We need a tracked inspection robot for oil and gas plants, so operators can stop sending people round at night with a torch and a gas meter. It finds its own way, reads gauges, checks temperatures, sniffs for CH4, H2S, CO and O2, and lets the control room listen and talk. It works in zone 1, gas group IIB, T4, and gets hosed down, so IP66. It has to see all round and from straight up to straight down, with its eyes at least 850 mm over the ground. Someone standing beside it must be able to stop it.

It goes through 1,000 mm gates and under pipes at 1,300 mm, and parks in a 1,600 mm bay. Keep it under 600 kg. It should do 1.2 m/s, climb 12° ramps, cross 60 mm kerbs and hoses, and stand in 100 mm of water. Run it on 48 V like the rest of our battery machines, 3 hours per charge at an average draw of 1 kW, and let it recharge with nobody there. If it dies, the site must be able to crane it or tow it out.

We'd build 100 a year. Aim for €60,000 to build one, bought parts included, and no more than €10,000 of tooling in total. We have the usual machine-building shop: sheet and plate work, welding, CNC turning and milling, grinding, painting, assembly and electrics. Nearby suppliers do castings, forgings, plastics, rubber, gears, springs, heat treatment and circuit boards.

The designer's answer:

## What the plant asks of it

I size the drives at the 600 kg limit, which weighs 5,890 N.

- **Ramp:** 12° takes 1,224 N. Track drag, assumed at 8 % of the load, adds 460 N. Each sprocket has a pitch radius of 10 × 72 / 2π = 115 mm, so it needs 1,684 / 2 × 0.115 = 97 N·m.
- **Turning on the spot:** with the same drag, friction 0.65, 756 mm of ground contact and tracks 730 mm apart, each track needs about 1,225 N, or 140 N·m.
- **Explosion inside:** I design the hull for 7.5 bar.

## Keeping 1 kW away from the gas

| Choice | Taken | Rejected, and why |
|---|---|---|
| Protection | Flameproof hull | Pressurised: needs carried air and a purge after every opening. Intrinsically safe throughout: cannot feed 1 kW |
| Hull | Welded plate | Casting: pattern cost, and the flame joints need machining anyway |
| Bays | Two, 500 mm each | One long bay: see below |
| Drives | Right-angle reducers | Straight drives: do not fit |
| Cover | Folded steel sheet | Moulded shell: its moulds would use up the tooling money |
| Camera height | Fixed column | Lifting mast: another sealed axis, and 850 mm is reached without it |

The hull is 540 mm wide and 1,000 mm long, in 7.94 mm S355. The widest strip of side wall between ribs and cross walls is 171 mm, so its stress is 0.75 × 171² / (2 × 7.94²) = 174 MPa. Without ribs a side panel would reach about 570 MPa, over yield. The ribs' own bending must still be worked out.

A 15 mm lid over one 460 × 920 mm opening would reach about 430 MPa. A partition makes two openings of 460 × 420 mm, and the stress falls to about 200 MPa. Each lid has 24 M10 screws of class 10.9, which carry 0.75 × 470 × 430 / 24 = 6.3 kN each.

Battery and computer go in front; drives and power switching go behind. The 70 Ah battery measures 380 × 310 × 186 mm, weighs about 37 kg and leaves 7 mm under the electronics tray. All cable entries are in the walls, so no lead ties down a lid.

## Getting the drives between the tracks

There are 448 mm between the two reducer faces. Two motors with brake and encoder are 220 mm long each, which leaves 8 mm for both reducers. Widening the robot to 1,000 mm would still leave only 66 mm a side. So each motor lies fore and aft and drives a 25:1 right-angle planetary reducer.

The sprocket shaft runs in two 32008 taper roller bearings about 54 mm apart. At the reducer's limit of 250 N·m the track pulls with 2.2 kN, 60 mm outboard, which loads the outer one with about 4.6 kN, before track tension. It is rated above 50 kN.

| Axis | Needs | Has |
|---|---|---|
| Sprocket, ramp | 97 N·m | 105 N·m lasting |
| Sprocket, turning | 140 N·m | 105 × 90 A / 40 A = 236 N·m |
| Sprocket, parked on the ramp | 70 N·m | brake 8 × 25 = 200 N·m |
| Tilt | two 1.8 kg lamps, 112 mm low: 4 N·m | 8 N·m |
| Pan | about 1 N·m to accelerate, plus seals | 8 N·m |
| Wiper | 1.8 N × 74 mm = 0.13 N·m at friction 1 | 0.25 N·m |

## Staying on the ground over kerbs

Each side has four swing arms with twin 130 mm wheels. A wheel pair carries about 5,360 / 8 = 670 N. The spring's lever is 70 mm against the wheel's 100 mm, so it takes about 960 N, plus what track tension adds. The arms droop 6° and rise 14°, ending on a polyurethane buffer. The end arms point outward, so the track's pull has little lever on them, and the idler needs no recoil spring. A jack screw sets the idler.

The wheel axles are 97 mm over the floor and so under water at 100 mm. Their ball bearings are sealed.

## Eyes that turn without outside cables

The pan base stands on the front lid, and its column lifts the tilt axis to 975 mm. Zoom and thermal cameras sit either side of a 135 mm body, each with a lamp below. Cables run through the hollow shafts, with a slip ring for endless pan.

Pan and tilt share one worm set: a NEMA 17 stepper, a steel worm and a bought 60-tooth bronze wheel. The 4° lead angle holds the head at rest without a brake, as tan 4° = 0.07 is under the friction of greased steel on bronze, about 0.1; holding while shaken is to be tested. The motor's 0.65 N·m times 60 is 39 N·m, so 8 N·m leaves room for worm losses. Using one set twice serves the cost aim.

## Making a hundred a year

| Pieces | Material | Process, and what it asks |
|---|---|---|
| Hull walls, floor, U-shaped ribs, track frames | S355 | laser-cut, welded; flat blanks |
| Hull rim, lids | S355 | plasma-cut; joints milled and ground after welding |
| Cover, nose, sheet brackets | DC01 | laser-cut, folded; bend radius of one thickness |
| Swing arms, idler yokes | aluminium 6061-T6 | milled from flat bar |
| Wheels, rollers | aluminium 6061-T6 | turned |
| Tyres | natural rubber | pressed in a two-part mould |
| Output shafts, worms | 42CrMo4 | turned, ground |
| Sprockets | 42CrMo4 | plasma-cut, milled, hardened |
| Pan case, column | aluminium 6061-T6 | milled; turned |
| Head housings and covers | stainless 304 | turned; seats cut after welding |
| Electronics trays | aluminium 5052-H32 | laser-cut, tapped |

The tyre is the only piece here with a mould of its own; 1,600 a year justify it.

I buy the tracks, reducers, servo motors, bearings, battery, lidar, cameras, gas detector, antennas, flameproof glands and sockets, and the inductive charging receiver. The receiver at the rear lets the robot recharge without a plug.

## Wiring and stopping

The 48 V battery feeds the servo drivers through a fuse, an isolator and two contactors in series. Each fender has a stop button, as a single one would be a 750 mm reach across from the far side. Their contacts are in series and act on a safety relay, which drops the contactors, closes the brakes and cuts pan, tilt and wiper. The right button's lead crosses under the bonnet and shares the left one's plug. Leads under the deck are clipped inboard of the tracks. The plugs of intrinsically safe sensors fit only intrinsically safe sockets.

## Building, lifting and towing

1. Weld the hull, machine its joints and paint it.
2. Lower in the gear motors and screw them on from outside, then the shaft cartridges.
3. Fit frames, arms, idlers, sprockets and tracks.
4. Wire both bays while open, then close the lids.
5. Bolt on the pan base, wired on the bench, then the cover, nose and head.

The head comes off whole after two set screws and one plug. Four posts on the lids take M12 eye bolts. A stiff load can hang on two of them across a diagonal, 300 kg each; DIN 580 allows 340 kg straight up, but 240 kg at 45°. So it needs a lifting frame that keeps the slings vertical, which isn't in the model yet. The same posts clamp the deck against bumps; I assume 2 kN sideways, 500 N a post. For towing, six screws come out of each sprocket, which then turns freely on its hub. That takes the brakes off too, and on a 12° ramp the slope's 1,224 N beats 460 N of drag. So a rigid tow bar comes with every robot, and ties the rear lugs to a braked tug before the screws come out. Up that ramp it pulls 1,224 + 460 = 1,684 N. The model doesn't have the bar yet: it must still be drawn, to fit the lugs' 26 mm holes, 527 mm apart.

## Check against the brief

| Target | Verdict |
|---|---|
| Gate 1,000 mm | Met: 876 mm |
| Pipes 1,300 mm | Met: 1,070 mm level, about 1,140 mm at the worst tilt |
| Bay 1,600 mm | Met: 1,466 mm, hatch pull to tow lugs |
| 600 kg | Not shown yet: 546 kg is an estimate, 9 % under; to be weighed |
| Eyes at 850 mm | Met: 975 mm level, 862 mm at the glass when looking straight down |
| All round, straight up to down | Met on travel: endless pan, tilt ±90°. Open on view: straight down it sees its own deck; the buyer must say whether that will do, or a camera must be added that looks down past the tracks |
| 1.2 m/s | Met: 3,000 rpm / 25 × 0.72 m = 86 m/min, or 1.4 m/s |
| 12° ramp | Not shown for long climbs: 97 of the lasting 105 N·m rests on assumed drag. Drag to be tested; above about 10 % the reducer's ratio must rise |
| 60 mm kerb | Hull clearance is 146 mm; climbing to be tested |
| 100 mm water | Hull stays dry, its floor being 147 mm up; wheel bearings to be tested |
| 48 V | Met: 48 V battery, with converters for 24 V and 12 V |
| 3 h at 1 kW | Met when new: 3 h need 3,000 / 48 = 62.5 Ah. 48 V × 70 Ah = 3.36 kWh, so 3.4 h, and 3 h leave 11 % for reserve and ageing; 60 Ah would last 2.9 h. Missed when aged to 80 %: 2.7 h, so it needs 78 Ah or an earlier change of battery |
| Unattended charging | Receiver fitted; the dock's transmitter must still be chosen and drawn; docking to be tested |
| Stop by hand | Met on reach: a button on each fender, 438 − 312 = 126 mm in from the track's outer edge; stopping from both sides to be tested |
| Gauges, gas, sound, temperature, finding its way | 30x zoom camera, four-gas detector, loudspeaker with microphone, thermal camera and lidar fitted; to be tested |
| Crane and tow | Provided, but the tow bar and lifting frame are still to be drawn; to be tested |
| Zone 1, IIB, T4, IP66 | To be tested, including heat in the closed hull |
| €60,000, €10,000 tooling | Not costed: parts, shop hours and the tyre mould must be priced before release; plate hull, folded cover, shared worm set and a single mould serve it |

Still open: the lidar's support blanks about 150° of its view astern, so two ultrasonic sensors and a drop sensor look backwards. Reversing on these alone is to be tested; if they miss things, a rear lidar must be added. The worm wheels drive their hubs by press fit alone, which makes those two diameters critical. The suspension springs are almost slack at full droop, with about 1 mm of squeeze left, so their free length needs a tolerance.

design.py (build123d, millimetres) builds the pieces and their assembly, and ends with product, the parts list, where each made piece names the folder of its shop programs. Its other words: bodies: what moves as one, the first standing still; joins: how the copies of a body hold; joints: a tree, each at 0 in the pose drawn; stops: copies that meet at the end of a range; couples: gears, screws, belts and cables; rolls: how it runs on the floor; springs: their two ends; cables: drawn only; order: each copy with the way it comes from, and how far; show: about six seconds of the product at work; along: threaded on before the wire is fixed; yearly: how many are made in a year; spec: the ratings, loads, sizes and flows of such a product; drives: what moves each axis; tools: tool points with their payload; tolerances: datums, sizes and fits that matter, by piece. Part 1 of 6:

FILE: design.py
"""Explosion-proof tracked inspection robot. It faces -y; left and right are as seen from the front."""

import contextlib
import functools
import math

from build123d import *


SIDES = (-1, 1)
X, Y, Z = Vector(1, 0, 0), Vector(0, 1, 0), Vector(0, 0, 1)

# Stock sheet and plate
FOIL, SKIN, BRACKET, TRAY_T, WALL, FRAME_T = 1.21, 1.9, 3.04, 4.76, 7.94, 9.53
SEAM = 0.3  # between flanges that meet
EDGE = 0.3  # break on the cut edges of pieces that are too large or too thin to tumble
FINE = 1.5  # pitch of all cap, gland and lock nut threads
PITCH = {3: 0.5, 4: 0.7, 5: 0.8, 6: 1, 8: 1.25, 10: 1.5, 12: 1.75, 20: FINE, 25: FINE}
TAP_DRILL = {3: 2.5, 4: 3.3, 5: 4.2, 6: 5, 8: 6.8, 10: 8.5, 12: 10.2, 20: 18.5, 25: 23.5}
CLEAR = {3: 3.4, 4: 4.5, 5: 5.5, 6: 6.6, 8: 9, 10: 11, 12: 13.5}
SLIP = 0.06  # off a spigot that is pushed in by hand
TIGHT = 0.01  # interference of a bearing's ring
FLAME_GAP = 0.2  # on the diameter of a shaft's flamepath, IEC 60079-1 group IIB
O_CORD, O_DEPTH, O_GROOVE = 2, 1.5, 3.15
THIN_CORD, THIN_DEPTH, THIN_GROOVE = 1, 0.75, 1.5
LEAD_IN, LEAD_IN_L = 15, 1.5  # angle and length of a mouth that a thin O-ring enters, ISO 3601-2
B608, B6004, B6005, B6805, B6806 = (8, 22, 7), (20, 42, 12), (25, 47, 12), (25, 37, 7), (30, 42, 7)  # bore, outside, width
CIRCLIP = {8: (0.8, 7.6, 0.9), 20: (1.2, 19, 1.3), 25: (1.2, 23.9, 1.3), 30: (1.5, 28.6, 1.6)}  # DIN 471: thickness, groove, its width
CIRCLIP_RING = {8: (1.5, 3.2, 1.2, 1.8), 20: (2.6, 4, 2, 3.6), 25: (3, 4.4, 2, 4.2), 30: (3.5, 5, 2, 4.2)}  # width, lug, plier hole, gap
CLINCH = {4: (5.4, 0.9, 7.9, 2), 5: (6.4, 0.9, 8.7, 2)}  # shank, its length, body, its height
SOCKET_HEAD = {3: (5.5, 2.5), 4: (7, 3), 5: (8.5, 4), 6: (10, 5), 8: (13, 6), 10: (16, 8), 12: (18, 10)}  # ISO 4762: head, key
BUTTON_HEAD = {3: (5.7, 1.65, 2), 4: (7.6, 2.2, 2.5), 5: (9.5, 2.75, 3)}  # ISO 7380: head, its height, key

# Cover, on its inner faces
COVER_X, FACE_X, DECK_X, CREASE_X = 429, 271, 381, 256
RIDGE_X, RIDGE_FOOT_X = 125, 173
COVER_Y = 698
CHIN_Z, FACE_Z, CORNER_Z, SKIRT_Z, SHOULDER_Z, DECK_Z, BONNET_Z = 407, 436, 486, 552, 594, 642, 692
SWEEP, BONNET_SLOPE, CHIN_LEAN = 35, 30, 15
CHIN_X, CHIN_END_X = 244, 260
ARCH_Y = (360, 570)
RECESS = [(417, 577), (417, 499), (302, 442), (302, 577)]  # x, z
RECESS_DEPTH = 8
MARKER_T, MARKER_Z = 2, (608, 627)
LONG_MARKER, SHORT_MARKER, MARKER_PITCH = (336, 402, 382, 330), (279, 295, 289, 273), 28  # x of the corners
POD_X, POD_Z, POD_D, POD_FLAT, POD_PROUD, POD_L = 240, 523, 112, 51, 2, 28
HORN_D, HORN_L, HORN_DISH, SONAR_M = 84, 22, 11, 30
HATCH, HATCH_Z, HATCH_GAP, KNUCKLE_D, HATCH_OPEN = 67, 490, 1, 4.4, 103
PULL_X, PULL_H = -23, 21
DOME_X, DOME_D, DOME_H, DOME_RIM, DOME_STUD = 354, 148, 48, 17, 15.875  # stud 5/8-11
ROD_X, ROD_D, ROD_TOP, ROD_STUD = 210, 19, 982, 12
STOP_X, STOP_M = 312, 32
DOME_Y, ROD_Y, STOP_Y = 400, 470, 230
DECK_SCREW_X = (226, 278)
DECK_HOLE, POST_HOLE, POST_SCREW = 7, 18, (30, 2.5, 20)  # holes drilled in the welded cover; screw: head, its height, length
REAR_SONAR_Z, REAR_DROP_Y, REAR_DROP_Z, REAR_NOTCH = 560, 667, 593, (48, 528)  # notch: width, top
REAR_BRACKET, REAR_SCREW = (45, 618, 560), (34, 572)  # half width, front edge, lower edge; x, z
CLIP_STUD, CLIP_W, CLIP_WALL, CLIP_LEGS, CLIP_ROOM, LEAD_D = (5, 12), 12, 2.3, 1.8, 6.7, 5  # stud: thread, length
STOP_CLIP_X, STOP_LANE, DOME_CLIP_X, ANTENNA_LANE, SONAR_LANE = 255, (-180.5, 375), 270, (196, 580), (-35, 625)  # a lane: x and y of its clip
OUTRIGGER_Y, OUTRIGGER_FOOT_X, OUTRIGGER_FLANGE = (-280, 530), (150, 195), 30

# Nose, on its inner faces
NOSE_X, NOSE_MID_X, NOSE_TAB_X = 270.3, 155, 253
NOSE_TOP_Z, NOSE_KNEE_Z, NOSE_LOW_Z = 440, 276, 159
NOSE_Y, NOSE_LAP = -678, 12
NOSE_SCREW, FLOOR_SCREW_X = (253, 402), 261
SPEAKER_AT, GAS_AT, GRILLE_PITCH, GRILLE_RINGS, SPEAKER_HOLE, GAS_HOLE = (97, 361), (-52, 363), 10, 4, 4, 2
NOSE_WINDOW = [(179, 368), (208, 376), (212, 321), (182, 313)]  # x, z
DROP_BROW, DROP_FACE, DROP_OUTLET, DROP_SCREWS = 47, 26, 73, [(-14, 0), (14, 0)]  # below the shelf
SHELF_Z, SHELF_LIP, UNIT_Y, UNIT_PITCH = 420, 17, -635, 50
SOCKET_Y, SOCKET_HOLES = -610, [(30, -8), (30, 10)]

# Lidar and its support
LIDAR_D, LIDAR_WINDOW_D, LIDAR_FOOT, LIDAR_WINDOW_H, LIDAR_CAP_H, LIDAR_BOLTS = 115, 98, 7, 49, 21, 132
SUPPORT_FOOT_X, SUPPORT_TOP_X, SUPPORT_Z, SUPPORT_SCREW_Z = 116, 95, 772, 732
LIDAR_Y, SUPPORT_Y, SUPPORT_WALL_Y, SUPPORT_SCREW_PITCH = -425, (-395, -140), -345, 100

# Hull
HULL_X, GROUND = 270, 147
HULL_FRONT, BAY, FLOOR_LIP = -375, 500, 15
RIM_Z, RIM_T, RIM_W, LID_T, LID_EDGE, LID_SCREWS = 500, 20.5, 40, 15, 18, 6
CORD, CORD_EDGE, CORD_R, CORD_GROOVE = 3, 35, 17, (4, 2.3)
RIB_PITCH, RIB_H, RIB_HAUNCH, RIB_RELIEF = 140, 55, 30, 10
WALL_RIB, WALL_RIB_X = (15.875, 28.575), (-120, 0, 120)
GLAND_M, GLAND_THREAD, GLAND_Z, ISOLATOR_M = 20, 15, 452, 25
ENTRY_BOSS, ISOLATOR_BOSS, ENTRY_SPIGOT = (30, 30, 26), (36, 16, 31), 9  # diameter, length, spigot
LEAD_NOSE, SENSOR_NOSE, PAN_NOSE, ANTENNA_NOSE, HEAD_NOSE = (20, 14), (16, 14), (23, 14), (15.875, 30), (12, 3)  # thread of a plug, and where the plug seats
LEAD_PLUG, SENSOR_PLUG, PAN_PLUG, ANTENNA_PLUG, HEAD_PLUG = (26, 40), (22, 34), (28, 46), (20, 28), (16, 28)  # diameter, length
MOTOR_NOSE, MOTOR_PLUG, ENCODER_PLUG, PLUG_THREAD, ELBOW = 40, (48, 62), (24, 45), 10, 26
# All entries are in the walls, so that no lead ties a lid down
FRONT_GLANDS_X = {"left drop": -210, "left sonar": -150, "gas": -90, "service": -30, "lidar": 30, "pan": 90, "right sonar": 150, "speaker": 192, "right drop": 234}
REAR_GLANDS_X = {"stop": -234, "left rod": -192, "left dome": -150, "charge": -40, "right dome": 150, "right rod": 192, "sensors": 234}
PARTITION_GLANDS_X = (-210, -150, -30, 30, 90, 150)
ISOLATOR_X, RESET_X, COIL_Z, COIL_BOLTS, COIL_BOSS_D = 40, 88, 280, (220, 130), 25.4
ISOLATOR_BUSH, ISOLATOR_SPINDLE, ISOLATOR_STUDS = 25, (12, 8, 84), (36, 50, 20)  # spindle: diameter, square, length; studs M8: pitch, height, length
ISOLATOR_ROTOR, ROTOR_NOSE, HANDLE_W, HANDLE_Z = (20, 22), (15, 2), 10, 16  # diameters and lengths
LIFT_D, LIFT_X, LIFT_Y = 25.4, 215, (-70, 200)  # round the centre of mass
TOW_Z, TOW_BASE, TOW_REACH, TOW_R, TOW_HOLE = 230, 100, 40, 32, 26
BOSS_D, BOSS_L = 50, 24
FRAME_BOSSES = [(-320, 197), (382, 197), (30, 246), (-330, 385), (340, 385)]  # y, z
BATTERY, BATTERY_BOLTS, BATTERY_FOOT, BATTERY_POST = (380, 310, 186), (410, 220), 8, (25.4, 57)
BATTERY_PLUGS_X, BATTERY_DATA_X, BATTERY_PLUGS_Z = (-160, -120), -80, 135  # minus, plus
TRAY, TRAY_Z, POST_D, POST_X = (450, 400), 405, 15.875, 205
POST_Y = ((-180, 180), (-180, 45))  # from the middle of each bay

# Tracks and running gear
TRACK_X, TRACK_W, TRACK_TOP, BELT, LUG_H, LINKS, LINK = 365, 146, 541, 14, 18, 42, 72
CORD_LINE = 5  # steel cords over the running face
LUG_WAIST, LUG_END, LUG_MID, NOTCH_PITCH, TRACK_HOLE, PAD_X = 19, 34, 56, 19.5, (20, 27), 41
GUIDE_H, GUIDE_T = 20, 12
IDLER_Z, IDLER_D, IDLER_HOLE_ANGLE = 340, 176, 170
IDLER_Y, DRIVE_Y, DRIVE_Z, TEETH, TOOTH_H = -549, 530, 340, 10, 12
WHEEL_Y, WHEEL_D, TYRE, WHEEL_GAP, WHEEL_W, WHEEL_WEB = (-348, -70, 130, 408), 130, 8, 50, 30, 6
ROLLER_Y, ROLLER_D = (-190, 250), 90
ARM, ARM_W, HUB_D, ARM_SWING, SPRING_LEVER = 100, 44, 60, 14, 70
ARM_DROOP, TAIL_FACE, TAIL_H, TAIL_W = 6, 10, 95, (34, 12)  # the tail's face lies off the pivot; its width at root and tip
PIVOT_D, PIN_BODY_D, PIN_SPIGOT_D, BUSH = 25, 38, 30, (28, 16.5, 35, 1.5)  # bush: outside, length, flange, its thickness
SPRING_D, SPRING_WIRE, SPRING_COILS, SPRING_FREE, BUFFER, POST_FLANGE = 50, 9, 7.5, 136, (30, 30), (6, 41)  # flange: thickness, across flats
SEAT_DROP, BUFFER_GIVE = 30, 2  # the spring's seat under the pivot; the buffer's squeeze at the end of the swing
HUB_FLOAT = 0.2  # behind each outer ring of a wheel's hub, so that the wheel screws don't clamp through the balls
RAIL_Y, RAIL_W, TAKE_UP, YOKE_L, YOKE_H, LUG_Y, LUG_T = (-423, 406), 88, (35, 15), 305, 36, -196, 12.7
YOKE_GUIDE_Y, YOKE_GUIDE_D, YOKE_GUIDE_SPIGOT, YOKE_WASHER = (-380, -280), 20, 16, (13, 35, 5)
GUSSET, GUSSET_TOE, YOKE_GUSSET_Y = (76, 65), 10, (-400, -352)
RAIL_WAIST, RAIL_WAISTS_Y = 25, ((-66, 126), (228, 310))
FRAME_OUTLINE = [(-350, 165), (412, 165), (412, 310), (375, 415), (280, 492), (220, 492), (150, 330), (-90, 330), (-160, 492), (-220, 492), (-365, 415), (-425, 310), (-425, 230)]
FRAME_WINDOWS = [(-65, 232, 120, 85), (125, 232, 120, 85), (-209, 257, 78, 50), (269, 257, 78, 50), (-307, 257, 64, 50), (362, 257, 52, 50), (-215, 385, 130, 95), (250, 380, 100, 85)]  # y, z, length, height

# Track drive, along x
RING_D, RING_X, RING_NECK, RING_WEB = 150, (224, 276), (118, 252), 10
CARTRIDGE_D, CARTRIDGE_SPIGOT, CARTRIDGE_BOLTS, CARTRIDGE_FLANGE, CARTRIDGE_END = 90, 100, 118, (140, 12), 328
TAPER, TAPER_X, SHAFT_COLLAR_D, SHAFT_IN_D = (40, 68, 19, 14.5), (261, 296), 50, 32  # 32008: bore, outside, width, cup
CAGE_ROOM = (60, 4)  # behind each cup, for the cage that stands out there: diameter, depth
SHAFT_X, COLLAR_END, NUT_W, KEY_L = (164, 394), 336, 9, 50
SPROCKET_T, SPROCKET_HUB_D, SPROCKET_BOLTS, END_PLATE = 12.7, 70, 88, (74, 6)
REDUCER_PILOT, REDUCER_BOLTS, REDUCER_PIN, REDUCER_ELBOW, REDUCER_NECK, DRIVE_RATIO = 70, 85, 6, 140, 75, 25
CLAMP_SCREW = (15, 14)  # off the motor's axis, from its flange
SERVO, SERVO_BOLTS, SERVO_PILOT, SERVO_SHAFT, SERVO_SOCKET, SERVO_LENGTHS = 80, 90, 70, 19, 52, (150, 45, 25)  # motor, brake, encoder

# Head
PAN_Y = -250
BODY_D, BODY_TOP, FLANGE_D, FLANGE_Z, FLANGE_T, FLANGE_BOLTS, SKIRT_D = 135, 1048, 165, 786, 8, 150, 140
BODY_BORE, CAP_M, CAP_T, TABLE_SPIGOT, TABLE_HUB = 123, 125, 5, 14, (44, 32)
TABLE_SCREW_ANGLES, TABLE_THREAD_R, TABLE_UNDERCUT_W, DIMPLE = (30, 150), 24, 6, 1
TILT_Z, TILT_BOSS_D, TILT_BOSS_X, TILT_RANGE = 975, 49, (50, 93), 90
HEAD_SHAFT_D, HEAD_SHAFT_BORE, TILT_END_D, SHAFT_FLAT, SEAL_W = 25, 14, 20, 1, 7
TILT_RELIEF = (4, 0.6)  # behind a tilt bearing's inner ring: less than the seat across, deep
CAMERA_X, CAMERA_D, THERMAL_BEZEL_D, CAMERA_WINDOW_D, BEZEL_T, BEZEL_BOLTS = 151, 110, 115, 70, 8, 104
CAMERA_Z, CAMERA_BORE, CAMERA_M, SPIGOT_L = (-97, 105), 94, 100, 15
COVER_SEAT, COVER_SPIGOT_L, COVER_RECESS, CAP_FLOOR, COLLAR = 95, 20, 86, 6, (113, 11, 4)  # collar: diameter, length, ramp
MOUTH_SEAT, MOUTH_DEPTH = 1, 4  # the O-ring's seat of a screwed cover: wider than the thread, deep
LOCK_EDGE, LOCK_L, CAP_LOCK, CAMERA_LOCK, LAMP_LOCK = 2.4, 5, 90, 285, 80  # a screwed cover's locking screw: in from the rim, length, angles
SPANNER_HOLE = 3.5
CAMERA_HUB_D, CAMERA_HUB_X, HUB_SCREW_X, HUB_SEAL_X, CABLE_HOLE_X = 32, (94, 120), 114, 96.5, -39
SHAFT_SLEEVE, WIPER_SLEEVE = (13, 9, 5), (8, 4, 10)  # hole, bore, length
IR_WINDOW, AUX_WINDOW, GUARD_D = (38, 18.5), (41, 21, -26.5), 21  # sizes, then height over the axis
PANE_LAP, AUX_LAP, PANE_LIP, PANE_T, GUARD_RIM = 5, 4, 3.2, 7, 41
RETAINER_SCREWS = [(s * x, y) for x, y in ((32, 18), (33, -12)) for s in SIDES]
CAMERA_RETAINER, LAMP_RETAINER, RETAINER_L, RETAINER_PITCH = (82, 73), (71, 62), 6, 1  # thread, bore
LAMP_D, LAMP_DROP, LAMP_WINDOW_D, NECK_D = 87, 112, 61, 29
SCALLOP_D, SCALLOP_R, SCALLOP_PITCH = 5, 44, 15
LAMP_Z, LAMP_FLOOR, LAMP_M, NECK_Z, LAMP_BOARD_D, LAMP_BOARD_BOLTS = (-10, 72), 10, 78, 22, 72, 60
SHADE_R, SHADE_TOP, SHADE_HALF, SHADE_POST_D = 78, 92, 59, 10
SHADE_Z, SHADE_POST_Z = (-110, 135), (-55, 84)
SLED_DROP, SLED_W, SLED_L, SLED_HOLES, SLED_BOLTS = 30, 44, 157, (107, 142), 30
ZOOM_BACK, THERMAL_BACK = 73, 97  # along the sled
WIPER_Y, WIPER_BOX, WIPER_L, WIPER_PARK, WIPER_HUB_D, WIPER_ARM_W = 73, (56, 86.5), 115, 40, 20, 8
WIPER_BOX_L, WIPER_SPINDLE_D, WIPER_PATH, WIPER_MOTOR, WIPER_COVER, WIPER_COVER_BOLTS = 155, 8, 27.5, (22, 64), (50, 10), 40
# From the wiper motor's face: the coupling (diameter, from, to), its screws, the spindle's tail (diameter, from), and the end of their room
WIPER_COUPLING, WIPER_COUPLING_SCREWS, SPINDLE_TAIL, WIPER_ROOM = (16, 3, 25), ((7, 1.5), (21, 1.5)), (5, 16), 29
# Hub, arm and blade: x along the arm, z off the glass
WIPER_HUB_Z, WIPER_SLOT_Z, WIPER_ARM_Z, WIPER_ARM_T, WIPER_TAIL, WIPER_LIFT, BLADE_ROCK = (-7, 17), 7, 10, 6.35, 9.5, 12, (-2.6, 12.4)
WIPER_PIN_D, WIPER_PIN_Z, ARM_PIN_X, BLADE_PIN_X, BLADE_L, BLADE_H, HOLDER_H = 2, 13.2, 5, 74, 74, 5, 3.2
WIPER_SPRING_AT, WIPER_SPRING_D, WIPER_SPRING_WIRE, WIPER_SPRING_COILS, WIPER_SPRING_L, WIPER_SPRING_FREE = (-6, 1), 5, 0.7, 6, 10, 12.5

# Worm drive of pan and tilt: the wheel turns about z, the worm lies along x
MODULE, WORM_TEETH, WORM_D, WORM_LEAD, WORM_L, WORM_Y, WHEEL_FACE, BACKLASH = 1, 60, 14, 3.15, 22, 37.1, 10, 0.02
WHEEL_RIM_D, WHEEL_BORE, WHEEL_PRESS, MESH_IN = 63.5, 40, 0.08, 3.2
WORM_HUB, ENCODER_RING, ENCODER_Z, STOP_PIN_R, STOP_PIN_D, STOP_PIN_L, OVERRUN = (52, 19), (32, 42, 6), -20, 31, 6, 26, 4
CHEEK_X, CHEEK_W, MOUNT_Z, SPINE_T, STEPPER_X, STEPPER_PLATE = (22, 32), 27, 27, 7, 69, 6
STEPPER, STEPPER_L, STEPPER_BOLTS, STEPPER_PILOT = 42.3, 60, 31, 22  # NEMA 17
COUPLING_SCREWS = ((-4, 4), (10.3, 2))  # along the coupling, radius of the tip
MOUNT_HOLES = [(-41, 37), (46, 16)]
AXIS_BOARD, AXIS_BOARD_AT, BOARD_T, BOARD_EDGE, STANDOFF = (74, 50), (91, -15), 1.6, 4, 6
CASE_POCKET, CASE_WALL, CASE_DEPTH, CASE_H, CASE_EDGE, CASE_R = (-52, 140, -41, 62), 24, 69, 83, 6.5, 10
CASE_CORD, CASE_CORD_EDGE, CASE_GROOVE = 2.5, 3.25, (3.5, 1.9)  # 9.2 of flamepath lie between groove and screw holes; IEC 60079-1 asks 8
COLUMN_D, COLUMN_FOOT, COLUMN_BOLTS, COLUMN_SPIGOT, COLUMN_TOP, PAN_COLLAR_D = 70, (112, 10), 92, 60, 768, 30
PAN_GLAND_AT, HEAD_SOCKET_L, SOCKET_SCREW_Z = (-20, -11), 14, 812  # the gland: y and z in the case's end wall
RING_POST, RING_POST_AT, RING_FLANGE, RING_SCREWS, RING_CAPSULE = (4, 7, 60), (-43, 12), (18, 30, 6), 20, (12.5, 26)  # slip ring; post: thread, flats, length
STAND_T, STAND_BOSS, STAND_TOP, STAND_FOOT, TORQUE_BUSH = 10, (54, 19), -42, (23, 28), (6, 12, 15)  # bush: bore, outside, length
SWITCH, SWITCH_Y, SWITCH_SCREWS = (10, 40, 50), -25, 18

# Electronics on the trays: bay, x and y from its middle, width, depth, height
CONTROLLER, CONTROLLER_AT = (110, 80), (135, 110)
UNITS = {
    "Computer": [(0, -100, 100, 190, 130, 50)],
    "Ethernet switch": [(0, -155, -35, 90, 70, 28)],
    "Inertial unit": [(0, 0, -30, 44, 44, 22)],
    "Amplifier": [(0, 150, -35, 80, 55, 28)],
    "Safety barriers": [(0, 0, -120, 200, 50, 32)],
    "Servo driver": [(1, s * 153, -12, 90, 130, 42) for s in SIDES],
    "Main fuse": [(1, -20, -155, 70, 30, 30)],
    "Isolator": [(1, ISOLATOR_X, 175, 60, 44, 72)],
    "Rear barriers": [(1, 130, -170, 90, 40, 22)],
    "Minus bar": [(1, -160, -115, 60, 20, 22)],
    "Branch fuses": [(1, -20, 140, 50, 30, 26)],
    "Contactor": [(1, 0, y, 56, 50, 46) for y in (60, -10)],
    "Safety relay": [(1, 0, -85, 70, 45, 36)],
    "Precharge unit": [(1, 160, -120, 60, 40, 28)],
    "Charge relay": [(1, -64, 26, 40, 30, 26)],
    "Converter 24 V": [(1, 150, 150, 90, 60, 28)],
    "Converter 12 V": [(1, -150, 150, 90, 60, 28)],
    "Radio router": [(1, -145, 85, 90, 50, 25)],
    "Satellite receiver": [(1, 145, 85, 90, 50, 25)],
}
CONTROLLER_PLUGS = {"supply": (-36, 31), "drivers": (15, 32), "gas": (38, 32), "computer": (-47, 0), "pan": (-34, -32), "head": (-10, -32), "barriers": (17.5, -32)}
AXIS_PLUGS = {"supply": (-19, 19), "motor": (18, -19), "encoder": (-18, -19), "cameras": (2, 19)}
LAMP_PLUG, PLUG_H = (0, 27), 7
EAR, EAR_T = 12, 3
MOTOR_LEAD_Y, PLUG_WINDOW = (-91, -130), (56, -146, -63)  # window in the rear tray: width, from and to y


def tan(degrees):
    return math.tan(math.radians(degrees))


def polar(radius, degrees):
    return (radius * math.cos(math.radians(degrees)), radius * math.sin(math.radians(degrees)))


def bolt_circle(diameter, count, start=0):
    return [polar(diameter / 2, start + 360 * k / count) for k in range(count)]


def corners(width, depth):
    return [(i * width / 2, j * depth / 2) for i in SIDES for j in SIDES]


# Worked out from the sizes above
FLOOR_Z, WALL_TOP, LID_Z, DECK_TOP, BONNET_TOP = GROUND + WALL, RIM_Z - RIM_T, RIM_Z + LID_T, DECK_Z + SKIN, BONNET_Z + SKIN
HULL_MID, HULL_REAR, BAY_Y = HULL_FRONT + BAY, HULL_FRONT + 2 * BAY, (HULL_FRONT + BAY / 2, HULL_FRONT + 1.5 * BAY)
WALL_H, BATTERY_Z = WALL_TOP - FLOOR_Z, FLOOR_Z + BATTERY_POST[1]
TRAY_TOP, SHELF_TOP = TRAY_Z + TRAY_T, SHELF_Z + BRACKET
CREASE_Y = COVER_Y - (DECK_Z - SHOULDER_Z) / tan(BONNET_SLOPE)
RIDGE_Y = COVER_Y - (BONNET_Z - SHOULDER_Z) / tan(BONNET_SLOPE)
SKIRT_Y, DECK_Y = COVER_Y - (COVER_X - FACE_X) * tan(SWEEP), CREASE_Y - (DECK_X - CREASE_X) * tan(SWEEP)
DOME_SCREWS = bolt_circle(DOME_D - 28, 6)
HINGE_X = HATCH / 2 - KNUCKLE_D / 2 - 0.2
SUPPORT_LEAN = math.degrees(math.atan2(SUPPORT_FOOT_X - SUPPORT_TOP_X, SUPPORT_Z - BONNET_TOP))
WHEEL_Z, ROLLER_Z = LUG_H + BELT + WHEEL_D / 2, TRACK_TOP - LUG_H - BELT - ROLLER_D / 2
PIVOT_Z, TRAIL = WHEEL_Z + ARM, (-1, 1, -1, 1)  # the end arms point outward, so that the track's pull has little lever on them
PIVOT_Y = [y - way * ARM for y, way in zip(WHEEL_Y, TRAIL)]
SPRING_Y = [y + way * SPRING_LEVER for y, way in zip(PIVOT_Y, TRAIL)]
GUSSET_Y = [*YOKE_GUSSET_Y, *[y + way * (TAIL_FACE + WALL / 2) for y, way in zip(PIVOT_Y, TRAIL)]]  # the last four are the droop stops
FRAME_X = HULL_X + BOSS_L
FRAME_FACE, RAIL_TOP = FRAME_X + FRAME_T, IDLER_Z - HUB_D / 2
SEAT_Z = PIVOT_Z - SEAT_DROP
SPRING_L = RAIL_TOP - FRAME_T - POST_FLANGE[0] - SEAT_Z
SPRING_POST_L = round(SPRING_L - BUFFER[1] - SPRING_LEVER * tan(ARM_SWING) + BUFFER_GIVE)
JACK_Z = RAIL_TOP + YOKE_H / 2
ROOT_R = TEETH * LINK / math.tau - CORD_LINE
HUB_END, SERVO_X = SHAFT_X[1] + 1, RING_X[0] - REDUCER_ELBOW
LEAD_ANGLE = math.degrees(math.asin(MODULE / WORM_D))
WORM_WHEEL_D = MODULE * WORM_TEETH / math.cos(math.radians(LEAD_ANGLE))
PAN_WHEEL_Z, CASE_TOP = LID_Z + CASE_DEPTH - MOUNT_Z, LID_Z + CASE_H
PAN_SHAFT_Z = PAN_WHEEL_Z + ENCODER_Z - ENCODER_RING[2]
UPPER_BEARING_Z, LOWER_BEARING_Z = COLUMN_TOP - SEAL_W - 2 - B6005[2], CASE_TOP - 8
TABLE_Z, TABLE_TOP = COLUMN_TOP + 2, FLANGE_Z + TABLE_SPIGOT
TABLE_SCREW_Z, TABLE_SEAL_Z = FLANGE_Z - FLANGE_T / 2, FLANGE_Z + 8
TABLE_SCREW_TIP = HEAD_SHAFT_D / 2 - DIMPLE - 0.5
TILT_BEARING_X = TILT_BOSS_X[1] - SEAL_W - 3 - B6805[2]
WIPER_MOTOR_Z = CAMERA_Z[1] - WIPER_PATH - WIPER_ROOM
LID_HOLES = sorted({(round(i * (HULL_X - LID_EDGE), 1), round(j * (BAY / 2 - LID_EDGE), 1)) for k in range(LID_SCREWS + 1) for s in SIDES for i, j in ((2 * k / LID_SCREWS - 1, s), (s, 2 * k / LID_SCREWS - 1))})
LID_LOOP = ((2 * (HULL_X - CORD_EDGE), BAY - 2 * CORD_EDGE), CORD_R)
CASE_LOOP = ([CASE_POCKET[k + 1] - CASE_POCKET[k] + 2 * CASE_CORD_EDGE for k in (0, 2)], CASE_R + CASE_CORD_EDGE)
CASE_FOOT = (sum(CASE_POCKET[:2]) / 2, sum(CASE_POCKET[2:]) / 2, MOUNT_Z - CASE_DEPTH)
CASE_OUTLINE = tuple(v + way * CASE_WALL for v, way in zip(CASE_POCKET, SIDES * 2))
CASE_HOLES = [(CASE_OUTLINE[0] + CASE_EDGE + k * (CASE_OUTLINE[1] - CASE_OUTLINE[0] - 2 * CASE_EDGE) / 4, y) for k in (0, 2, 3, 4) for y in (CASE_OUTLINE[2] + CASE_EDGE, CASE_OUTLINE[3] - CASE_EDGE)]
RING_Z, RING_HOLES = MOUNT_Z - RING_POST[2], [(0, s * RING_SCREWS / 2) for s in SIDES]
AXIS_BOARD_HOLES = corners(AXIS_BOARD[0] - 2 * BOARD_EDGE, AXIS_BOARD[1] - 2 * BOARD_EDGE)
AXIS_STANDOFFS = [(AXIS_BOARD_AT[0] + x, AXIS_BOARD_AT[1] + y) for x, y in AXIS_BOARD_HOLES]
CONTROLLER_HOLES = corners(CONTROLLER[0] - 2 * BOARD_EDGE, CONTROLLER[1] - 2 * BOARD_EDGE)
STAND_END, TORQUE_PIN_X = TILT_Z - TABLE_TOP - 2, MOUNT_Z + STAND_BOSS[1] / 2
STAND_FACE, STOP_ANGLE = MOUNT_Z + STAND_BOSS[1], OVERRUN + math.degrees(math.asin(STOP_PIN_D / STOP_PIN_R))
STOP_PINS = [polar(STOP_PIN_R, 90 + s * (TILT_RANGE - STOP_ANGLE)) for s in SIDES]
SWITCH_HOLES = [(SWITCH_Y + s * SWITCH_SCREWS / 2, -MOUNT_Z - STAND_T / 2) for s in SIDES]
ROLLER_HALF = WHEEL_GAP / 2 + WHEEL_W
ROLLER_SEAT = ROLLER_HALF - 4 - B6004[2]
NUT_X = TAPER_X[0] - TAPER[2] - NUT_W
KEYS = ((SHAFT_IN_D, 10, SHAFT_X[0] + 5 + KEY_L / 2), (TAPER[0], 12, SHAFT_X[1] - 4 - KEY_L / 2))  # DIN 6885 A: shaft, width, middle
KEY_H, KEY_DEPTH, HUB_KEY_DEPTH = 8, 5, 3.3
WORM_ROOT, WORM_TIP, WORM_GAP = WORM_D - 2.5 * MODULE, WORM_D + 2 * MODULE, 0.7  # the gap's width at the root
STOP_PIN_HOLE = STOP_PIN_D - 2 * TIGHT  # undersize reamer
WORM_CLIP = CHEEK_X[1] + 0.05
WORM_ENDS = (-CHEEK_X[1] - 4, CHEEK_X[1] + 11)
READER_HOLES = [(s * sum(CHEEK_X) / 2, WORM_Y) for s in SIDES]
WHEEL_SCREW_Z = (WORM_HUB[1] + WHEEL_FACE / 2) / 2
WIPER_CABLE_Z = WIPER_MOTOR_Z - WIPER_MOTOR[1] - 6
LAMP_PANE, CAMERA_PANE = (LAMP_WINDOW_D + 8, 8, BEZEL_T - 5), (CAMERA_WINDOW_D + 2 * PANE_LAP, 8, BEZEL_T - 3)  # seat's diameter, thickness, seat
SLED_BOLT_Y = 18 - SLED_DROP
SLED_START, THERMAL_FLOOR = CAMERA_Z[0] + CAP_FLOOR, BEZEL_T - PANE_LIP - PANE_T
SCALLOPS = [polar(SCALLOP_R, side + k * SCALLOP_PITCH) for side in (0, 180) for k in (-1, 0, 1)]
SHADE_SEAT = SHADE_TOP - FOIL - 0.2
WIPER_BORE, WIPER_SEAT, WIPER_PIN_HOLE = WIPER_MOTOR[0] + 0.05, 22.5, WIPER_PIN_D - TIGHT  # bored for the motor and for the cover; undersize reamer
GLASS_Z = CAMERA_Z[1] + BEZEL_T
WIPER_SCREW_Z = WIPER_MOTOR_Z - 10
WIPER_SEAL_Z, WIPER_COVER_SEAL_Z = CAMERA_Z[1] - WIPER_MOTOR_Z - 4, -LEAD_IN_L - 0.5 - THIN_GROOVE / 2


# ---------------------------------------------------------------- Features


def plane(at, z=Z, x=None):
    return Plane(origin=at, x_dir=x or (Y if abs(Vector(z).X) > 0.9 else X), z_dir=z)


def revolved(*section, mode=Mode.ADD):
    """Revolves a section about Z. A corner is (diameter, z) or (diameter, z, chamfer)."""
    points = [Vector(c[0] / 2, c[1]) for c in section]
    outline = []
    for k, here in enumerate(points):
        near = (points[k - 1], points[(k + 1) % len(points)])
        outline += [here + (p - here).normalized() * section[k][2] for p in near] if len(section[k]) > 2 else [here]
    with BuildSketch(Plane.XZ) as sketch:
        Polygon(*outline, align=None)
    revolve(sketch.sketch, Axis.Z, mode=mode)


def prism(outline, amount, on=Plane.XY, radius=0, mode=Mode.ADD):
    """Extrudes an outline with rounded corners from a plane."""
    with BuildSketch(on) as sketch:
        Polygon(*outline, align=None)
        if radius:
            fillet(sketch.vertices(), radius)
    extrude(sketch.sketch, amount, dir=on.z_dir, mode=mode)


def block(x0, x1, y0, y1, z0, z1, radius=0, mode=Mode.ADD):
    prism([(x0, y0), (x1, y0), (x1, y1), (x0, y1)], z1 - z0, Plane.XY.offset(z0), radius, mode)


def pins(diameter, amount, on=Plane.XY, at=((0, 0),), mode=Mode.ADD):
    with BuildSketch(on) as sketch:
        with Locations(*at):
            Circle(diameter / 2)
    extrude(sketch.sketch, amount, dir=on.z_dir, mode=mode)


def holes(diameter, depth, on=Plane.XY, at=((0, 0),)):
    """Holes that go down from a plane."""
    pins(diameter, -depth, on, at, Mode.SUBTRACT)


def drilled(diameter, depth, on=Plane.XY, at=((0, 0),)):
    """Blind holes that end in the drill's point."""
    with BuildPart() as hole:
        revolved((0, 0), (diameter, 0), (diameter, -depth), (0, -depth - diameter / 2 / tan(59)))
    add([on.location * Pos(*p) * hole.part for p in at], mode=Mode.SUBTRACT)


def tapped(size, grip, on=Plane.XY, at=((0, 0),)):
    """Blind threads for screws that go in by grip: the tap and the drill each run 1.5 pitches further."""
    thread, core = grip + 1.5 * PITCH[size], TAP_DRILL[size]
    deep = thread + 1.5 * PITCH[size]
    with BuildPart() as hole:
        revolved((0, 0), (size, 0), (size, -thread), (core, -thread), (core, -deep), (0, -deep - core / 2 / tan(59)))
    add([on.location * Pos(*p) * hole.part for p in at], mode=Mode.SUBTRACT)


def hexagon(flats, z0, z1, mode=Mode.ADD):
    prism(bolt_circle(flats / math.cos(math.pi / 6), 6), z1 - z0, Plane.XY.offset(z0), mode=mode)


def slot(length, width, amount, on, mode=Mode.SUBTRACT):
    with BuildSketch(on) as sketch:
        SlotOverall(length, width)
    extrude(sketch.sketch, amount, dir=on.z_dir, mode=mode)


def groove(outside, root, z0, z1):
    revolved((root, z0), (outside + 1, z0), (outside + 1, z1), (root, z1), mode=Mode.SUBTRACT)


def circlip_groove(shaft, z, way=1):
    groove(shaft, CIRCLIP[shaft][1], z, z + way * CIRCLIP[shaft][2])


def o_ring_groove(bore, z, way=1):
    groove(bore, bore - 2 * O_DEPTH, z, z + way * O_GROOVE)


def thin_groove(shaft, middle):
    groove(shaft, shaft - 2 * THIN_DEPTH, middle - THIN_GROOVE / 2, middle + THIN_GROOVE / 2)


def lead_in(bore, on):
    """Goes down from a plane, and eases an O-ring into its bore; the edges are polished round."""
    with BuildPart(mode=Mode.PRIVATE) as mouth:
        revolved((0, 0), (bore + 2 * LEAD_IN_L * tan(LEAD_IN), 0), (bore, -LEAD_IN_L), (0, -LEAD_IN_L))
    add(on.location * mouth.part, mode=Mode.SUBTRACT)


def break_edges(sheet, size):
    """Chamfers the straight cut edges of a sheet on both of its faces, but not in bend reliefs or where two flanges meet; 0 leaves them as cut."""
    if not size:
        return
    beside = {}
    for face in sheet.faces().filter_by(GeomType.PLANE):
        for edge in face.edges().filter_by(GeomType.LINE).filter_by(lambda e: e.length > 10):
            beside.setdefault(edge, []).append(face.normal_at() * size)
    free = [edge for edge, ways in beside.items() if len(ways) == 2 and ways[0].get_angle(ways[1]) > 60]
    free = [edge for edge in free if all(other is edge or (other @ 0.5 - edge @ 0.5).length > 10 or other.distance_to(edge @ 0.5) > 2 * SEAM for other in free)]
    chip = lambda at, a, b: Face(Wire.make_polygon([at + way for way in (0.2 * a - 1.2 * b, 0.2 * b - 1.2 * a, 0.2 * (a + b))]))
    add([Solid.extrude(chip(edge @ 0, *beside[edge]), edge @ 1 - edge @ 0) for edge in free], mode=Mode.SUBTRACT)


def skin_holes(diameter, on, at, edge):
    """Holes that go down from a plane through the skin, with both mouths broken; 0 leaves them as cut."""
    if not edge:
        return holes(diameter, SKIN, on, at)
    with BuildPart(mode=Mode.PRIVATE) as hole:
        revolved((0, 0), (diameter + 2 * edge, 0), (diameter, -edge), (diameter, edge - SKIN), (diameter + 2 * edge, -SKIN), (0, -SKIN))
    add([on.location * Pos(*p) * hole.part for p in at], mode=Mode.SUBTRACT)


def cord_groove(size, radius, section, on=Plane.XY):
    """Goes up from a plane, along a rounded rectangle."""
    width, depth = section
    with BuildSketch(on) as channel:
        for way, mode in ((1, Mode.ADD), (-1, Mode.SUBTRACT)):
            RectangleRounded(size[0] + way * width, size[1] + way * width, radius + way * width / 2, mode=mode)
    extrude(channel.sketch, depth, mode=Mode.SUBTRACT)


def rim(points):
    return list(zip(points, points[1:] + points[:1]))


def normal(points):
    return sum((a.cross(b) for a, b in rim(points)), Vector()).normalized()


def shared_edge(panels, child):
    """The earlier panel that a panel hangs on, the ends of their common edge, and whether both run the same way along it."""
    for k, panel in enumerate(panels):
        for a, b in rim(panel):
            along = (b - a).normalized()
            for c, d in rim(child):
                ends = sorted((p - a).dot(along) for p in (c, d))
                low, high = max(ends[0], 0), min(ends[1], (b - a).length)
                if high - low > 1 and all((p - a).cross(along).length < 1e-6 for p in (c, d)):
                    return k, a + along * low, a + along * high, (d - c).dot(along) > 0
    raise ValueError("a panel hangs on nothing")


def folded(facets, thickness, metal):
    """A sheet from the outlines of its panels on one face; the metal lies toward metal from the first.
    Each panel is bent from an earlier one, with an inside radius of one thickness and reliefs where the edge runs on."""
    panels = [[Vector(p) for p in facet] for facet in facets]
    if normal(panels[0]).dot(metal) < 0:
        panels[0].reverse()
    faces, bends = [Face(Wire.make_polygon(panel)) for panel in panels], []
    for child in range(1, len(panels)):
        parent, a, b, same = shared_edge(panels[:child], panels[child])
        if same:
            panels[child].reverse()
        up, next_up, along, length = normal(panels[parent]), normal(panels[child]), (b - a).normalized(), (b - a).length
        angle = up.get_angle(next_up)
        convex = up.cross(next_up).dot(along) > 0
        back = (thickness if convex else 2 * thickness) * tan(angle / 2)
        inward = {parent: up.cross(along), child: along.cross(next_up)}
        for k, way in inward.items():
            strips = [(0, length, back)]
            for end, out in ((0, -1), (length, 1)):
                at_corner = any((p - a - along * end).length < 1e-6 for p in panels[k])
                strips.append((end, end + out * (4 * back if at_corner else thickness), back if at_corner else back + thickness))
            for u0, u1, depth in strips:
                faces[k] = faces[k].cut(Face(Wire.make_polygon([a + along * u + way * v for u, v in ((u0, -1), (u1, -1), (u1, depth), (u0, depth))]))).faces()[0]
        bends.append((a, along, length, up, angle, convex, back, inward))
    solids = [Solid.extrude(face, normal(panel) * thickness) for face, panel in zip(faces, panels)]
    for a, along, length, up, angle, convex, back, inward in bends:
        low, high = 0, length
        for k, way in inward.items():
            on_line = [(v.center() - a).dot(along) for v in faces[k].vertices() if abs((v.center() - a).dot(way) - back) < 1e-5]
            low, high = max(low, min(on_line)), min(high, max(on_line))
        start = a + up.cross(along) * back
        end_face = Face(Wire.make_polygon([start + along * u + up * v for u, v in ((low, 0), (high, 0), (high, thickness), (low, thickness))]))
        solids.append(Solid.revolve(end_face, angle, Axis(start - up * thickness, along) if convex else Axis(start + up * 2 * thickness, -along)))
    add(solids)


def both_sides(half):
    """An outline that is symmetric about x = 0, from its right half."""
    return list(half) + [(-p[0], *p[1:]) for p in reversed(half)]


def handed(side, points):
    return [(side * p[0], *p[1:]) for p in points]


def front_view(y):
    """A plane that faces the front, with the product's x and z as its own x and y."""
    return plane((0, y, 0), -Y)


# ---------------------------------------------------------------- Cover


def corner_point(side, x, z):
    """A point on the inner face of a front corner, below or above the shoulder."""
    rise = max(z - SHOULDER_Z, 0) / (DECK_Z - SHOULDER_Z)
    return Vector(side * x, -COVER_Y + rise * (COVER_Y - CREASE_Y) + (x - FACE_X + rise * (FACE_X - CREASE_X)) * tan(SWEEP), z)


def swept_plane(side, at):
    """The plane of a facet that is swept back, with x to the right and y up."""
    dx, dy = polar(1, SWEEP)
    return plane(at, (side * dy, -dx, 0), (dx, side * dy, 0))


def flat_on(on, points):
    return [tuple(on.to_local_coords(Vector(p)))[:2] for p in points]


def make_bonnet(edge=EDGE):
    chin_y = -COVER_Y + (FACE_Z - CHIN_Z) * tan(CHIN_LEAN)
    end = Vector(CHIN_END_X - CHIN_X, CHIN_END_X - CHIN_X, 0)
    chin = [Vector(CHIN_X, chin_y, CHIN_Z), Vector(CHIN_X, -COVER_Y, FACE_Z)]
    top = chin[1] + (chin[0] - chin[1]).normalized() * SKIN
    chin_end = [tuple(p) for p in (chin[0], top, top + end, chin[0] + end)]
    facets = [both_sides([(RIDGE_X, -RIDGE_Y, BONNET_Z), (RIDGE_X, RIDGE_Y, BONNET_Z)])]
    for way, low in ((-1, FACE_Z), (1, CORNER_Z)):  # the rear face ends over the plugs and switches
        facets.append(both_sides([(RIDGE_X, way * RIDGE_Y, BONNET_Z), (RIDGE_FOOT_X, way * CREASE_Y, DECK_Z), (CREASE_X, way * CREASE_Y, DECK_Z), (FACE_X, way * COVER_Y, SHOULDER_Z)]))
        facets.append(both_sides([(FACE_X, way * COVER_Y, SHOULDER_Z), (FACE_X, way * COVER_Y, low)]))
    facets += [both_sides([tuple(p) for p in chin]), chin_end, handed(-1, chin_end)]
    with BuildPart() as bonnet:
        folded(facets, SKIN, Z)
        face, deck = front_view(-COVER_Y - SKIN), Plane.XY.offset(BONNET_TOP)
        skin_holes(POD_D + SEAM, face, [(s * POD_X, POD_Z) for s in SIDES], edge)
        prism([(x, HATCH_Z + z) for x, z in bolt_circle(HATCH * math.sqrt(2), 4, 45)], -SKIN, face, 2, Mode.SUBTRACT)
        if edge:
            chamfer(bonnet.edges(Select.LAST).filter_by(face), edge)
        skin_holes(COLUMN_D + 10, deck, [(0, PAN_Y)], edge)
        skin_holes(LEAD_PLUG[0] + 4, deck, [(0, LIDAR_Y)], edge)
        holes(CLINCH[4][0], SKIN, deck, [(x, LIDAR_Y + y) for x, y in bolt_circle(LIDAR_BOLTS, 4)])
        holes(CLIP_STUD[0], SKIN, deck, flat_on(deck, [CLIP_STUDS["stop crossing"].origin]))
        rear, (width, notch_top) = front_view(COVER_Y), REAR_NOTCH
        prism(both_sides([(width / 2, notch_top), (width / 2, CORNER_Z - 20)]), -SKIN, rear, 5, Mode.SUBTRACT)
        if edge:
            chamfer(bonnet.edges().filter_by(rear).filter_by(lambda e: abs(e.center().X) < width / 2 + 1 and e.center().Y > 0 and e.center().Z < notch_top + 1), edge)
        skin_holes(SONAR_M + 0.4, rear, [(s * POD_X, REAR_SONAR_Z) for s in SIDES], edge)
        skin_holes(CLEAR[4], rear, handed(-1, [REAR_SCREW]) + [REAR_SCREW], edge)
        break_edges(bonnet.part, edge)
    return bonnet.part


def deck_clips(side):
    return [name for name, stud in CLIP_STUDS.items() if abs(stud.origin.Z - DECK_Z) < 1 and side * stud.origin.X > 0]


def fender(side):
    def strip(a, b):
        return [(a[0], -a[1], a[2]), a, b, (b[0], -b[1], b[2])]

    ridge, foot, edge, shoulder = (RIDGE_X, RIDGE_Y, BONNET_Z), (RIDGE_FOOT_X, CREASE_Y, DECK_Z), (DECK_X, DECK_Y, DECK_Z), (COVER_X, SKIRT_Y, SHOULDER_Z)
    deck = [foot, (CREASE_X, CREASE_Y, DECK_Z), edge]
    skirt = [shoulder, (COVER_X, SKIRT_Y, CORNER_Z), (COVER_X, ARCH_Y[1], CORNER_Z), (COVER_X, ARCH_Y[0], SKIRT_Z)]
    deck, skirt = [half + [(x, -y, z) for x, y, z in reversed(half)] for half in (deck, skirt)]
    folded([handed(side, facet) for facet in (deck, strip(foot, ridge), strip(edge, shoulder), skirt)], SKIN, Z)
    top = Plane.XY.offset(DECK_TOP)
    holes(DECK_HOLE, SKIN, top, [(side * x, y) for x in DECK_SCREW_X for y in OUTRIGGER_Y])
    holes(POST_HOLE, SKIN, top, [(side * LIFT_X, y) for y in LIFT_Y])
    holes(CLIP_STUD[0], SKIN, top, flat_on(top, [CLIP_STUDS[name].origin for name in deck_clips(side)]))
    holes(DOME_STUD + 0.3, SKIN, top, [(side * DOME_X, DOME_Y)])
    holes(ROD_STUD + 0.3, SKIN, top, [(side * ROD_X, ROD_Y)])
    holes(STOP_M + 0.3, SKIN, top, [(side * STOP_X, STOP_Y)])


def make_left_fender(edge=EDGE):
    with BuildPart() as panel:
        fender(-1)
        break_edges(panel.part, edge)
    return panel.part


def make_right_fender(edge=EDGE):
    with BuildPart() as panel:
        fender(1)
        break_edges(panel.part, edge)
    return panel.part


def corner_blank():
    upright = [(FACE_X, SHOULDER_Z), (FACE_X, CHIN_Z), (COVER_X, CORNER_Z), (COVER_X, SHOULDER_Z)]
    sloping = [(FACE_X, SHOULDER_Z), (COVER_X, SHOULDER_Z), (DECK_X, DECK_Z), (CREASE_X, DECK_Z)]
    folded([[corner_point(1, *p) for p in facet] for facet in (upright, sloping)], SKIN, -Y)


def make_right_corner():
    on = swept_plane(1, corner_point(1, POD_X, POD_Z))
    stretch = 1 / polar(1, SWEEP)[0]
    with BuildPart() as corner:
        corner_blank()
        prism(flat_on(on, [corner_point(1, *p) for p in RECESS]), SKIN, on, mode=Mode.SUBTRACT)
        with BuildSketch(on):
            Ellipse((POD_D + SEAM) / 2 * stretch, (POD_D + SEAM) / 2)
            Rectangle((2 * POD_FLAT + SEAM) * stretch, 2 * POD_D, mode=Mode.INTERSECT)
        extrude(amount=SKIN, mode=Mode.SUBTRACT)
    return corner.part


def make_right_rear_corner():
    with BuildPart() as corner:
        corner_blank()
        mirror(about=Plane.XZ, mode=Mode.REPLACE)
    return corner.part

def make_right_recess_pan():
    """A floor with four flanges at 45 degrees, welded behind the corner's opening."""
    back = -swept_plane(1, (0, 0, 0)).z_dir
    mouth = [corner_point(1, *p) for p in RECESS]
    centre = sum(mouth, Vector()) / 4
    inward = [way if way.dot(centre - a) > 0 else -way for a, b in rim(mouth) for way in [back.cross((b - a).normalized())]]
    floor = [p + back * RECESS_DEPTH + (inward[k - 1] + inward[k]) * (RECESS_DEPTH / (1 + inward[k - 1].dot(inward[k]))) for k, p in enumerate(mouth)]
    flanges = [[a, b, d + (c - d).normalized() * SEAM, c + (d - c).normalized() * SEAM] for (a, b), (c, d) in zip(rim(floor), rim(mouth))]
    with BuildPart() as pan:
        folded([floor, *flanges], SKIN, back)
    return pan.part


def mirrored(part):
    with BuildPart() as other:
        add(part)
        mirror(about=Plane.YZ, mode=Mode.REPLACE)
    return other.part


def make_left_corner():
    return mirrored(make_right_corner())


def make_left_rear_corner():
    return mirrored(make_right_rear_corner())


def make_left_recess_pan():
    return mirrored(make_right_recess_pan())


def marker_plane(side, shift=0):
    """The middle plane of a lens on a corner's sloping facet, with x outward; the left lenses are the right ones turned over."""
    facet = [corner_point(1, x, z) for x, z in ((FACE_X, SHOULDER_Z), (COVER_X, SHOULDER_Z), (DECK_X, DECK_Z))]
    out, along = normal(facet), (facet[1] - facet[0]).normalized()
    at = corner_point(1, FACE_X + shift, SHOULDER_Z) + out * (SKIN + MARKER_T / 2)
    return plane((side * at.X, at.Y, at.Z), (out.X, side * out.Y, side * out.Z), (side * along.X, along.Y, along.Z))


def marker_lens(xs):
    with BuildPart() as lens:
        prism(flat_on(marker_plane(1), [corner_point(1, x, MARKER_Z[k // 2]) for k, x in enumerate(xs)]), MARKER_T, Plane.XY.offset(-MARKER_T / 2), 0.8)
    return lens.part


def make_long_marker_lens():
    return marker_lens(LONG_MARKER)


def make_short_marker_lens():
    return marker_lens(SHORT_MARKER)


def make_sensor_pod():
    with BuildPart() as pod:
        revolved((POD_D, -POD_L, 0.5), (POD_D, 0, 1), (HORN_D + 0.4, 0, 0.5), (HORN_D + 0.4, -HORN_L), (SONAR_M + 0.4, -HORN_L, 0.3), (SONAR_M + 0.4, -POD_L, 0.3))
        block(POD_FLAT, POD_D, -POD_D, POD_D, -POD_L, 0, mode=Mode.SUBTRACT)
    return pod.part


def make_sensor_horn():
    with BuildPart() as horn:
        revolved((HORN_D, -HORN_L, 0.8), (HORN_D, 0, 0.5), (HORN_D - 4, 0), (54, -4), (40, -HORN_DISH), (SONAR_M + 0.4, -HORN_DISH, 0.3), (SONAR_M + 0.4, -HORN_L, 0.3))
    return horn.part


def make_hatch():
    half = HATCH / 2 - HATCH_GAP
    with BuildPart() as door:
        block(-half, HINGE_X - KNUCKLE_D / 2 - 0.3, -half, half, 0, SKIN, 1.5)
    return door.part


def make_hatch_pull():
    with BuildPart() as pull:
        block(-PULL_H / 2, PULL_H / 2, 0, 9, -BRACKET / 2, BRACKET / 2)
        fillet(pull.edges().filter_by(Axis.Z).group_by(Axis.Y)[-1], 6)
    return pull.part


def make_hatch_stop():
    with BuildPart() as stop:
        block(-20, 8, -12, 12, -BRACKET, 0, 2)
        holes(8.2, BRACKET)
    return stop.part


def hinge_leaf(way, knuckles):
    with BuildPart() as leaf:
        block(*sorted((way * (KNUCKLE_D / 2 + 0.2), way * 15)), -1.2, 0, -25, 25)
        for z0, z1 in knuckles:
            block(*sorted((0, way * 4)), -1.2, 0, z0, z1)
            pins(KNUCKLE_D, z1 - z0, Plane.XY.offset(z0))
        pins(2 if way > 0 else 2.1, 50, Plane.XY.offset(-25), mode=Mode.ADD if way > 0 else Mode.SUBTRACT)
    return leaf.part


def make_hinge_fixed_leaf():
    return hinge_leaf(1, [(-25, -12), (12, 25)])


def make_hinge_moving_leaf():
    return hinge_leaf(-1, [(-11.9, 11.9)])


def make_outrigger():
    """Stands on a lid and reaches out under the fender; the screws lie in the plane y = 0."""
    web, inner, height = OUTRIGGER_FLANGE / 2 + 3, OUTRIGGER_FOOT_X[0] - 15, DECK_Z - LID_Z
    foot_end, top_start, top_end = OUTRIGGER_FOOT_X[1] + 15, DECK_SCREW_X[0] - 15, DECK_SCREW_X[1] + 50
    upright = [(inner, 0), (foot_end, 0), (foot_end, 20), (top_end, height - 20), (top_end, height), (top_start, height), (top_start, height - 20), (inner, 20)]
    flange = lambda x0, x1, z: [(x0, web, z), (x1, web, z), (x1, web - OUTRIGGER_FLANGE, z), (x0, web - OUTRIGGER_FLANGE, z)]
    with BuildPart() as bracket:
        folded([[(x, web, z) for x, z in upright], flange(inner, foot_end, 0), flange(top_start, top_end, height)], BRACKET, -Y)
        holes(CLEAR[6], BRACKET, Plane.XY.offset(BRACKET), [(x, 0) for x in OUTRIGGER_FOOT_X])
        holes(CLINCH[5][0], BRACKET, Plane.XY.offset(height), [(x, 0) for x in DECK_SCREW_X])
    return bracket.part


def make_rear_bracket():
    """The rear drop sensor hangs under it."""
    (half, front, low), top = REAR_BRACKET, REAR_DROP_Z + BRACKET
    with BuildPart() as bracket:
        folded([both_sides([(half, front, top), (half, COVER_Y, top)]), both_sides([(half, COVER_Y, top), (half, COVER_Y, low)])], BRACKET, -Z)
        holes(CLEAR[5], BRACKET, Plane.XY.offset(top), [(x, REAR_DROP_Y) for x, _ in DROP_SCREWS])
        holes(CLIP_STUD[0], BRACKET, Plane.XY.offset(top), flat_on(Plane.XY, [CLIP_STUDS["sonar lane"].origin]))
        holes(CLINCH[4][0], BRACKET, front_view(COVER_Y - BRACKET), handed(-1, [REAR_SCREW]) + [REAR_SCREW])
    return bracket.part


# ---------------------------------------------------------------- Nose


def nose_point(side, x, z):
    return Vector(side * x, NOSE_Y + (x - NOSE_MID_X) * tan(SWEEP), z)


def grille(centre):
    return [(centre[0] + x, centre[1] + z) for k in range(GRILLE_RINGS + 1) for x, z in bolt_circle(2 * k * GRILLE_PITCH, max(6 * k, 1))]


def make_nose(edge=EDGE):
    low_y, back_y, cheek_y = HULL_FRONT - FLOOR_LIP, HULL_FRONT + NOSE_LAP, nose_point(1, NOSE_X, 0).Y
    chin_z = lambda y: NOSE_KNEE_Z - (y - NOSE_Y) * (NOSE_KNEE_Z - NOSE_LOW_Z) / (low_y - NOSE_Y)
    middle = both_sides([(NOSE_MID_X, NOSE_Y, NOSE_TOP_Z), (NOSE_MID_X, NOSE_Y, NOSE_KNEE_Z)])
    wing = [(NOSE_MID_X, NOSE_Y, NOSE_TOP_Z), (NOSE_MID_X, NOSE_Y, NOSE_KNEE_Z + SEAM), (NOSE_X, cheek_y, chin_z(cheek_y) + SEAM), (NOSE_X, cheek_y, NOSE_TOP_Z)]
    cheek = [wing[3], wing[2], (NOSE_X, low_y, NOSE_LOW_Z + SEAM), (NOSE_X, back_y, NOSE_LOW_Z + SEAM), (NOSE_X, back_y, NOSE_TOP_Z)]
    chin = both_sides([(NOSE_MID_X, NOSE_Y, NOSE_KNEE_Z), (NOSE_X, cheek_y, chin_z(cheek_y)), (NOSE_X, low_y, NOSE_LOW_Z)])
    tab = [(NOSE_TAB_X, low_y, NOSE_LOW_Z), (NOSE_X, low_y, NOSE_LOW_Z), (NOSE_X, low_y, GROUND - 1), (NOSE_TAB_X, low_y, GROUND - 1)]
    with BuildPart() as nose:
        folded([middle, chin, *[handed(s, facet) for facet in (wing, cheek, tab) for s in SIDES]], SKIN, -Y)
        skin_holes(SPEAKER_HOLE, front_view(NOSE_Y - SKIN), grille(SPEAKER_AT), edge)
        skin_holes(GAS_HOLE, front_view(NOSE_Y - SKIN), grille(GAS_AT), edge)
        holes(CLEAR[4], SKIN, front_view(low_y - SKIN), [(s * FLOOR_SCREW_X, GROUND + WALL / 2) for s in SIDES])
        for s in SIDES:
            on = swept_plane(s, nose_point(s, *NOSE_SCREW))
            prism(flat_on(on, [nose_point(s, *p) for p in NOSE_WINDOW]), SKIN, on, 1.5, Mode.SUBTRACT)
            holes(CLEAR[4], SKIN, on.offset(SKIN))
        break_edges(nose.part, edge)
    return nose.part


def drop_sensor_plane(side):
    """Under the shelf, behind a window of the nose, with -y out through the window."""
    x = sum(p[0] for p in NOSE_WINDOW) / 4
    on = swept_plane(side, nose_point(side, x, SHELF_Z))
    return plane(on.origin - on.z_dir * 26, Z, on.x_dir)


def shelf_holes():
    hung = [(x + s * UNIT_PITCH / 2, UNIT_Y) for x in (SPEAKER_AT[0], GAS_AT[0]) for s in SIDES]
    return hung + [tuple(drop_sensor_plane(side).from_local_coords((*p, 0)))[:2] for side in SIDES for p in DROP_SCREWS]


def make_sensor_shelf():
    inner, outer = NOSE_SCREW[0] - 16, NOSE_SCREW[0] + 12
    edge = [nose_point(1, x, SHELF_TOP) for x in (inner, outer)]
    back = -swept_plane(1, edge[0]).z_dir * 10
    top = [(NOSE_MID_X - 4, NOSE_Y + 8, SHELF_TOP), tuple(edge[0] + back), tuple(edge[0]), tuple(edge[1]), tuple(edge[1] + back * 2), (HULL_X - 30, HULL_FRONT, SHELF_TOP)]
    tab = [top[2], top[3], *[tuple(nose_point(1, x, NOSE_SCREW[1] - 8)) for x in (outer, inner)]]
    lip = both_sides([top[0], (*top[0][:2], SHELF_TOP + SHELF_LIP)])
    with BuildPart() as shelf:
        folded([both_sides(top), tab, handed(-1, tab), lip], BRACKET, -Z)
        holes(CLEAR[5], BRACKET, Plane.XY.offset(SHELF_TOP), shelf_holes())
        holes(CLINCH[4][0], BRACKET, Plane.XY.offset(SHELF_TOP), [(x, SOCKET_Y + y) for x, y in SOCKET_HOLES])
        for s in SIDES:
            holes(CLINCH[4][0], BRACKET, swept_plane(s, nose_point(s, *NOSE_SCREW)))
        block(-200, 200, UNIT_Y + 70, HULL_FRONT - 45, SHELF_Z, SHELF_TOP, 20, Mode.SUBTRACT)
    return shelf.part


# ---------------------------------------------------------------- Lidar support


def support_x(z):
    return SUPPORT_FOOT_X - (z - BONNET_TOP) * tan(SUPPORT_LEAN)
